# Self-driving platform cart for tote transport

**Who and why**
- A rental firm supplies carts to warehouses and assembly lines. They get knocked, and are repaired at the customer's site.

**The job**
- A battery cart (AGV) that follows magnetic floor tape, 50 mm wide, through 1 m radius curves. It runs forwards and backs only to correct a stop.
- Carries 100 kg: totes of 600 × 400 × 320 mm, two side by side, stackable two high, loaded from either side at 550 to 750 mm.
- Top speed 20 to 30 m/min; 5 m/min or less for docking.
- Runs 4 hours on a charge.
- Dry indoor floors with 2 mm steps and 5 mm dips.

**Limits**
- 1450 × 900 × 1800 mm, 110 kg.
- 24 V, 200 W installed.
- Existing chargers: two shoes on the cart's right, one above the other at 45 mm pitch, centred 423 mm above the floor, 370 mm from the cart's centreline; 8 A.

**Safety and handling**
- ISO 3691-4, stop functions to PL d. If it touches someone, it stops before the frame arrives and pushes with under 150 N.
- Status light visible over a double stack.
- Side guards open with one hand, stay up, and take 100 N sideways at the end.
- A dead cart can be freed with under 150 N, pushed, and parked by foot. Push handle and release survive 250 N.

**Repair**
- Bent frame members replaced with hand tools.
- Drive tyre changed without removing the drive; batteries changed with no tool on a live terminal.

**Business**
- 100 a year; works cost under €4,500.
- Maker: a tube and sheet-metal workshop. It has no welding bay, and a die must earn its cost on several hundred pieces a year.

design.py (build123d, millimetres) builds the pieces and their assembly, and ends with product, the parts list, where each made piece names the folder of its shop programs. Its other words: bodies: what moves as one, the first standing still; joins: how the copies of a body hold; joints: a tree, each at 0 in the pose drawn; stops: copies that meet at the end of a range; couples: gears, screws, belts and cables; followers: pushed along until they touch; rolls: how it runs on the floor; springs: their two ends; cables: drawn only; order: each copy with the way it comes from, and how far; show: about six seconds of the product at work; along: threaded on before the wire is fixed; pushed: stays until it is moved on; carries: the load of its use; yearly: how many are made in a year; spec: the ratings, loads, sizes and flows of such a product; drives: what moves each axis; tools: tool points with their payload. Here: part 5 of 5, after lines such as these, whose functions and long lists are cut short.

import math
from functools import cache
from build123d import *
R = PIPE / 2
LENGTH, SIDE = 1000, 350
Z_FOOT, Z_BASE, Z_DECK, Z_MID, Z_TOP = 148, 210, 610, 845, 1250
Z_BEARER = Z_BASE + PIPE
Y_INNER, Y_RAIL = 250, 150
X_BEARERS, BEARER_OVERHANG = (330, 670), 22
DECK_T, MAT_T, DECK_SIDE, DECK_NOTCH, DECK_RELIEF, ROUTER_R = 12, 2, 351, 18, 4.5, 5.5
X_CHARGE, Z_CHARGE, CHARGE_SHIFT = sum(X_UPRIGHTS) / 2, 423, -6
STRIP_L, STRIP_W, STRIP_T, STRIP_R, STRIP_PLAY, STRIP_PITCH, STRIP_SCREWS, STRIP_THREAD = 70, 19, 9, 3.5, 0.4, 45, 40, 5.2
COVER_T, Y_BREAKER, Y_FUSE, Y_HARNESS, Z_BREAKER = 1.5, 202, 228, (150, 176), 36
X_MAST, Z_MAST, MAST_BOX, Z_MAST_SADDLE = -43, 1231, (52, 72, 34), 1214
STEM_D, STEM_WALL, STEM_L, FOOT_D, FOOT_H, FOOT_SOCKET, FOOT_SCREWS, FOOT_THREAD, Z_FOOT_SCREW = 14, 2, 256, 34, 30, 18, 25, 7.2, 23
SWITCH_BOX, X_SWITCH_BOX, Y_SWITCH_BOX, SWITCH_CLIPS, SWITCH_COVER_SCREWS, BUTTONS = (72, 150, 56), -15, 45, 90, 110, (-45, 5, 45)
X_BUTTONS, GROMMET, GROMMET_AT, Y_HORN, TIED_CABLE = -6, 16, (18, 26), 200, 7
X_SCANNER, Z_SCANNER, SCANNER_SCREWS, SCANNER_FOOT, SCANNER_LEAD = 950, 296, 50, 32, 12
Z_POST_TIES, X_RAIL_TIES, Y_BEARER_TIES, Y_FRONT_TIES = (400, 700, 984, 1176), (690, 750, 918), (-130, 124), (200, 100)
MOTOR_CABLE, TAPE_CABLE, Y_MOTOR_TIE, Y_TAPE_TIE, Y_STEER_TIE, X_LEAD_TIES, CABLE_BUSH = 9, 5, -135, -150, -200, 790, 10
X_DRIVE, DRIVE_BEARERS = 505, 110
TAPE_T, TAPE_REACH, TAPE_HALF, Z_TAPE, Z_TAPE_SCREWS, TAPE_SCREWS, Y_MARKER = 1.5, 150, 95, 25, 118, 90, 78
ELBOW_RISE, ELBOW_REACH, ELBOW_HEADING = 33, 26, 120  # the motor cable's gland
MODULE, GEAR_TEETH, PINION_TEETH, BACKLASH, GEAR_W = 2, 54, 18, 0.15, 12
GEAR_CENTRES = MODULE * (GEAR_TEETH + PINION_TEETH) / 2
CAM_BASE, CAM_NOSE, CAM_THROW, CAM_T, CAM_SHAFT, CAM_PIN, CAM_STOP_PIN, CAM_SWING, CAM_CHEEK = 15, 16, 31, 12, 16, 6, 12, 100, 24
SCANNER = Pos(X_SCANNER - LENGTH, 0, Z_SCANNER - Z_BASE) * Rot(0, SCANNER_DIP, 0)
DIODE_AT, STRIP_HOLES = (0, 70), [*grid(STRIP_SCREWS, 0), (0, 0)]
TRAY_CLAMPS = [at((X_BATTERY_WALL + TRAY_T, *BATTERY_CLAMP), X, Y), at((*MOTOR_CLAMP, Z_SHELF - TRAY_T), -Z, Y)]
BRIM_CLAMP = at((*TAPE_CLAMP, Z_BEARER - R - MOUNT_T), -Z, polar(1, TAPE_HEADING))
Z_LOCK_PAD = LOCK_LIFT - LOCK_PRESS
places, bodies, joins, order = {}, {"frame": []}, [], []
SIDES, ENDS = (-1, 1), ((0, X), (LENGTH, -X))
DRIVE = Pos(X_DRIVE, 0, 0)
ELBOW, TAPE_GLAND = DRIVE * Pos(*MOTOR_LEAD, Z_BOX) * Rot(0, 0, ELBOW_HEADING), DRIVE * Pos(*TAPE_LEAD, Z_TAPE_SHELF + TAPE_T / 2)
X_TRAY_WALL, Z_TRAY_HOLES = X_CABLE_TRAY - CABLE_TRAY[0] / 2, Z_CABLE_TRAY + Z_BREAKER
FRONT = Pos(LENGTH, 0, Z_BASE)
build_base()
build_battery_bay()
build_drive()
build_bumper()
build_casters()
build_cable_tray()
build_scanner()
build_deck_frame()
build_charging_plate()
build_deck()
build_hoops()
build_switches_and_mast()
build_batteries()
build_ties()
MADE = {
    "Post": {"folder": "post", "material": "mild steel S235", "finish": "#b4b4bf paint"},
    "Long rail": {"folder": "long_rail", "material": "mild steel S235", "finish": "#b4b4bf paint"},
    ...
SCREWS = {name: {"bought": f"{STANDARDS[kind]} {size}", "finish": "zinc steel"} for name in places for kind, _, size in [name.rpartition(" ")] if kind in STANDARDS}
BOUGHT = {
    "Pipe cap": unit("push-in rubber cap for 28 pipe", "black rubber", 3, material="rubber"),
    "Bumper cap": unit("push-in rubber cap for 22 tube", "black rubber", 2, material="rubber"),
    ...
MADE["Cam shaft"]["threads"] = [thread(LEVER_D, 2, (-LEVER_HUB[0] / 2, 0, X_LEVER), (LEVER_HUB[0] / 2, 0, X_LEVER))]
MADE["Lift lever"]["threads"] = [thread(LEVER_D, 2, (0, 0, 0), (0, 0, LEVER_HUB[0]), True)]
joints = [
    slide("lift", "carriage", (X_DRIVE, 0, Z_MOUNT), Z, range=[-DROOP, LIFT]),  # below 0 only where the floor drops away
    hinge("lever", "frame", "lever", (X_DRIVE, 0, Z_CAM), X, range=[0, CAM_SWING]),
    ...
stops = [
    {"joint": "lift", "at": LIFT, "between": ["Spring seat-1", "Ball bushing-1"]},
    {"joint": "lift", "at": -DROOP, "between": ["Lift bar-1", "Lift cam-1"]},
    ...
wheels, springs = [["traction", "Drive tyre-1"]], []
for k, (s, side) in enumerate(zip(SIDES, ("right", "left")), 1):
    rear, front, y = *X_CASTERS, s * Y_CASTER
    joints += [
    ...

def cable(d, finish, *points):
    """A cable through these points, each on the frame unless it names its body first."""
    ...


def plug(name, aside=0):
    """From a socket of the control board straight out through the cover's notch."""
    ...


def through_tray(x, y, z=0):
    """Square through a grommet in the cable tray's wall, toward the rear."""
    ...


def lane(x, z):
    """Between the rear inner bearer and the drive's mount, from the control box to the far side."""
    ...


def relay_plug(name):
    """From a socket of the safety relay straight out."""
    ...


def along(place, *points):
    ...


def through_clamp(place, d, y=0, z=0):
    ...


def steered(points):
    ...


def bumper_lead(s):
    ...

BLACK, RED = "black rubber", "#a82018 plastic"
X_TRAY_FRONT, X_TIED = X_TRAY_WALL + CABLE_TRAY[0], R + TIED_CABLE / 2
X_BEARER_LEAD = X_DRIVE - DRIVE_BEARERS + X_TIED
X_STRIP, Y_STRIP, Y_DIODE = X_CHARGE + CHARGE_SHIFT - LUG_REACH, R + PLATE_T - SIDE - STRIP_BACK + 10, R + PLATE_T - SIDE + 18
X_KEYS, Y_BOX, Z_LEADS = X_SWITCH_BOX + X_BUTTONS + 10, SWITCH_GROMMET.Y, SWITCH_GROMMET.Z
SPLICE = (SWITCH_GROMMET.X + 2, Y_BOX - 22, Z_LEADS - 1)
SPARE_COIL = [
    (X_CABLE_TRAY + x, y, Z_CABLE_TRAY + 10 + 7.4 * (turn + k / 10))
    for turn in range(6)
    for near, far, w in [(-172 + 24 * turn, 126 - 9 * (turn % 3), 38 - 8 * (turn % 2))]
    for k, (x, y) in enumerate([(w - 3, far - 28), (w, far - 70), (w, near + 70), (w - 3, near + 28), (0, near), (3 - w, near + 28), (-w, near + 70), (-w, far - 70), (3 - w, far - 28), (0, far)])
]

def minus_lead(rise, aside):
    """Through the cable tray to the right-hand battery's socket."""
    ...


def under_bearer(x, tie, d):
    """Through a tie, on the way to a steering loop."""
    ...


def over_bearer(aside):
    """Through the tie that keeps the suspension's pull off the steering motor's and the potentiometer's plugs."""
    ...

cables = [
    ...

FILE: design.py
    cable(4, RED, (X_STRIP, Y_STRIP, Z_CHARGE + STRIP_PITCH / 2), (X_STRIP, -330, 446), (X_STRIP, -300, 460), (X_STRIP, -298, 480), (X_STRIP - 1, Y_DIODE, Z_CHARGE + DIODE_AT[1] - 9)),
    cable(4, RED, (X_STRIP + 17, Y_DIODE, Z_CHARGE + DIODE_AT[1] + 9), (492, -292, 496), (470, -280, 430), (432, -200, 352), (426, -150, 280), *lane(426, 247), (420, 136, 262), (395, 154, 269), (355, 151, 269), *through_tray(X_TRAY_FRONT, Y_HARNESS[0], 3.6), (250, 172, 276), (238, 218, 270), (X_TRAY_WALL + 41, Y_FUSE + 3, Z_TRAY_HOLES)),
    cable(4, RED, (X_TRAY_WALL + 41, Y_FUSE - 3, Z_TRAY_HOLES - 3), (226, 224, 256), (232, 211, 253), (224, 200, 255), (X_TRAY_WALL + 37, Y_BREAKER - 4, Z_TRAY_HOLES - 3)),
    cable(4, BLACK, (X_STRIP, Y_STRIP, Z_CHARGE - STRIP_PITCH / 2), (X_STRIP, -328, 400), (448, -288, 385), (426, -205, 346), (420, -150, 284), *lane(421, 247), (418, 144, 266), (400, 172, 274), (355, 175, 272), *minus_lead(2.8, -2.05)),
    cable(
        TIED_CABLE, BLACK, *plug("panel"), (412, -196, 296), (413, -172, 252), (X_BEARER_LEAD, Y_BEARER_TIES[0], Z_BEARER), *lane(416, 239),
        (X_BEARER_LEAD, Y_BEARER_TIES[1], Z_BEARER), (413, 152, 246), (392, 164, 259), (345, 152, 260), *through_tray(X_TRAY_FRONT, Y_HARNESS[0], -2.2),
        (250, 128, 250), *SPARE_COIL, (240, 150, 288), (252, 215, 284), (236, 258, 262), (190, 254, 236), (140, Y_INNER, Z_BASE + X_TIED + 2), (92, 254, 236), (50, 310, 270), (18, 368, 340),
        (0, SIDE + X_TIED, Z_POST_TIES[0]), (0, SIDE + X_TIED + 1, 540), (0, SIDE + X_TIED + 4, Z_DECK), (0, SIDE + X_TIED, Z_POST_TIES[1]), (20, 356, 765), (30, 295, 825), (28, 200, 876), (SPLICE[0] + 3, Y_BOX + 32, SPLICE[2]), (SPLICE[0], Y_BOX + 6, SPLICE[2]), SPLICE,
    ),
    *(cable(3, BLACK, SPLICE, (SPLICE[0], (SPLICE[1] + Y_SWITCH_BOX + y) / 2 - 8, Z_LEADS - 3), (X_KEYS, Y_SWITCH_BOX + y - 3, Z_LEADS)) for y in BUTTONS),
    cable(
        4, BLACK, (X_MAST, SIDE, Z_MAST + FOOT_H - FOOT_SOCKET + STEM_L), (X_MAST, SIDE, Z_MAST + 20), (X_MAST, SIDE, Z_MAST - 10), (-X_TIED - 1, SIDE, Z_POST_TIES[3]), (-X_TIED - 1, SIDE, 1080), (-X_TIED - 1.4, SIDE, Z_POST_TIES[2]),
        (-23, SIDE, 964), (-24, 344, 915), (-27, 300, 886), (-26, 195, 886), (SPLICE[0] - 7, Y_BOX + 24, Z_LEADS + 1), (SPLICE[0] - 5.6, Y_BOX - 4, Z_LEADS + 1), SPLICE,
    ),
    cable(3, BLACK, (0, Y_HORN - 22, Z_LEADS + 2), (SPLICE[0] - 2, Y_BOX + 20, Z_LEADS + 4), (SPLICE[0] - 1.5, Y_BOX - 4, Z_LEADS + 4), SPLICE),
    cable(5, BLACK, *relay_plug("panel"), (428, -200, 284), (412, -188, 280)),
    cable(4, BLACK, *plug("safety"), (590, -196, 308), (592, -198, 295), (581, -200, 285), *relay_plug("board")[::-1]),
    cable(
        MOTOR_CABLE, BLACK, *plug("traction"), (402, -251, 309), (376, -240, 280), (363, -214, 238), (343, -182, 218), *under_bearer(X_BEARERS[0], Y_MOTOR_TIE, MOTOR_CABLE), (320, -90, 211), (276, -50, 188), (240, -14, 186),
        *through_clamp(TRAY_CLAMPS[1], MOTOR_CABLE), (229, 96, 183), (229, 140, 173), (251, 176, 157), (292, 182, 143), (326, 153, 141), (339, 110, 151),
        *steered([(344, 66, 163), *along(ELBOW, (ELBOW_REACH + 6, 0, ELBOW_RISE), (ELBOW_REACH, 0, ELBOW_RISE), (10, 0, ELBOW_RISE), (2, 0, ELBOW_RISE - 2), (0, 0, ELBOW_RISE - 10), (0, 0, 0), (0, 0, -23))]),
    ),
    cable(3, BLACK, *plug("encoder"), (416, -220, 316), (406, -236, 314), (402, -251, 309)),
    cable(4, BLACK, *plug("steering"), (600, -270, 307), (614, -250, 274), *over_bearer(2), (606, -164, 262), (578, -158, 276), ("carriage", 552, -124, 258), ("carriage", 549, -86, 250), ("carriage", X_DRIVE + 28, -GEAR_CENTRES, 250)),
    cable(4, BLACK, *plug("pot"), (597, -260, 307), (609, -244, 272), *over_bearer(-2), (598, -172, 250), (572, -166, 236), ("carriage", 555, -128, 228), ("carriage", 555, -90, 226), ("carriage", 553, 0, 212), ("carriage", 545, 56, 188), ("carriage", X_DRIVE + 11, GEAR_CENTRES, 178)),
    cable(
        TAPE_CABLE, BLACK, *plug("tape"), (592, -247, 308), (598, -240, 285), (592, -214, 254), (596, -188, 224), *under_bearer(X_DRIVE + DRIVE_BEARERS, Y_TAPE_TIE, TAPE_CABLE), (612, -114, 214), (600, -50, 214), (596, 6, 214),
        *through_clamp(DRIVE * BRIM_CLAMP, TAPE_CABLE), (669, 65, 214), (704, 63, 215), (727, 38, 210), (721, 5, 200), (694, -13, 188), (662, -14, 173),
        *steered([(635, -6, 151), *along(TAPE_GLAND, *((0, 0, z) for z in (26, 22, -8, -12))), (X_DRIVE + TAPE_REACH - 9, 0, Z_TAPE + 24)]),
    ),
    cable(3, BLACK, *(("motor box", X_DRIVE + TAPE_REACH - 9, y, Z_TAPE + z) for y, z in ((0, 24), (8, 36), (26, 42), (Y_MARKER - 20, 44), (Y_MARKER - 5, 38), (Y_MARKER, 24)))),
    cable(
        5, BLACK, *plug("scanner"), (596, -200, 305), (586, -160, 270), (582, -110, 242), (582, 110, 242), (590, 182, 214), (622, 212, 207), (655, 226, 208),
        *((x, Y_INNER - X_TIED - 1, Z_BASE) for x in X_RAIL_TIES[:2]), (770, 227, Z_BASE), (835, 228, Z_BASE), (900, 227, Z_BASE), (X_RAIL_TIES[2], Y_INNER - X_TIED - 1, Z_BASE),
        (945, 228, 220), (978, 224, 230), (LENGTH, Y_FRONT_TIES[0], Z_BASE + X_TIED), (LENGTH, Y_RAIL, Z_BASE + X_TIED + 3), (LENGTH, Y_FRONT_TIES[1], Z_BASE + X_TIED),
        (1002, 50, 231), (1003, 0, 232), (1000, -30, 233), (984, -45, 234), (965, -39, 235), (959, -12, 241), *along(FRONT * SCANNER, *((SCANNER_LEAD, 0, -SCANNER_FOOT - z) for z in (5, 0))),
    ),
    *(cable(4, BLACK, *bumper_lead(s)) for s in SIDES),
]

product = {
    "name": "Pipe-frame cart AGV",
    "yearly": 100,
    "pieces": {**MADE, **SCREWS, **BOUGHT},
    "bodies": bodies,
    "joins": joins,
    "joints": joints,
    "stops": stops,
    "couples": [
        {"follows": "steering rotor", "drive": "steering", "ratio": -GEAR_TEETH / PINION_TEETH, "between": ["Steering pinion-1", "Steering gear-1"]},
        {"follows": "pot rotor", "drive": "steering", "ratio": -GEAR_TEETH / PINION_TEETH, "between": ["Pot pinion-1", "Steering gear-1"]},
        {"follows": "traction rotor", "drive": "traction", "between": ["Motor sprocket-1", "Axle sprocket-1"], "belt": "Chain-1"},
    ],
    "followers": [{"joint": "lift", "between": ["Lift bar-1", "Lift cam-1"], "pushed": True}],  # springs and weight hold the bar on the cam until the wheel meets the floor
    "springs": springs,
    "rolls": {"along": [1, 0, 0], "wheels": wheels, "driven_by": "traction"},  # it follows curves too
    "drives": [
        # 0.48 N m x 30 x 23 / 15 x 0.78 = 17.2 N m at 65 rpm: 275 N of pull at 25.5 m/min
        {"joint": "traction", "by": ["Traction motor-1", "Traction shaft-1"], "rated": 17, "peak": 26, "speed": 390, "brake": True},
        # 0.064 N m x 100 x 3 x 0.6 = 11.5 N m at 10 rpm
        {"joint": "steering", "by": ["Steering motor-1", "Steering shaft-1"], "rated": 10, "peak": 18, "speed": 60},
    ],
    "tools": [{"on": "Deck mat-1", "at": [LENGTH / 2, 0, Z_DECK + R + DECK_T + MAT_T], "payload_kg": 100}],
    "carries": [{"on": ["Deck mat-1"], "newtons": 1000}],
    "cables": cables,
    "order": order,
    "show": [
        {"light": True, "seconds": 0.3},
        {"move": {"traction": 360}, "seconds": 1.4},
        {"move": {"traction": 540, "steering": 35, "right swivel": 40, "left swivel": 72}, "seconds": 0.9},
        {"move": {"traction": 720, "steering": 0, "right swivel": 0, "left swivel": 0}, "seconds": 0.9},
        {"move": {"bumper": 90}, "seconds": 0.4},
        {"move": {"bumper": 0, "right rail": 90}, "seconds": 1.1},
        {"move": {"right rail": 0}, "seconds": 0.9},
        {"move": {"lever": CAM_SWING, "floor lock": Z_LOCK_PAD}, "seconds": 1},
    ],
    "spec": {
        "grams": 107000, "size": [1305, 800, 1594], "volts": 24, "watts": 200,
        "work": [{"drive": "lever", "by": "hand", "out": "lift", "travel": 22}],
        "loads": [{"joint": "lever", "newtons": 250}],
    },
}
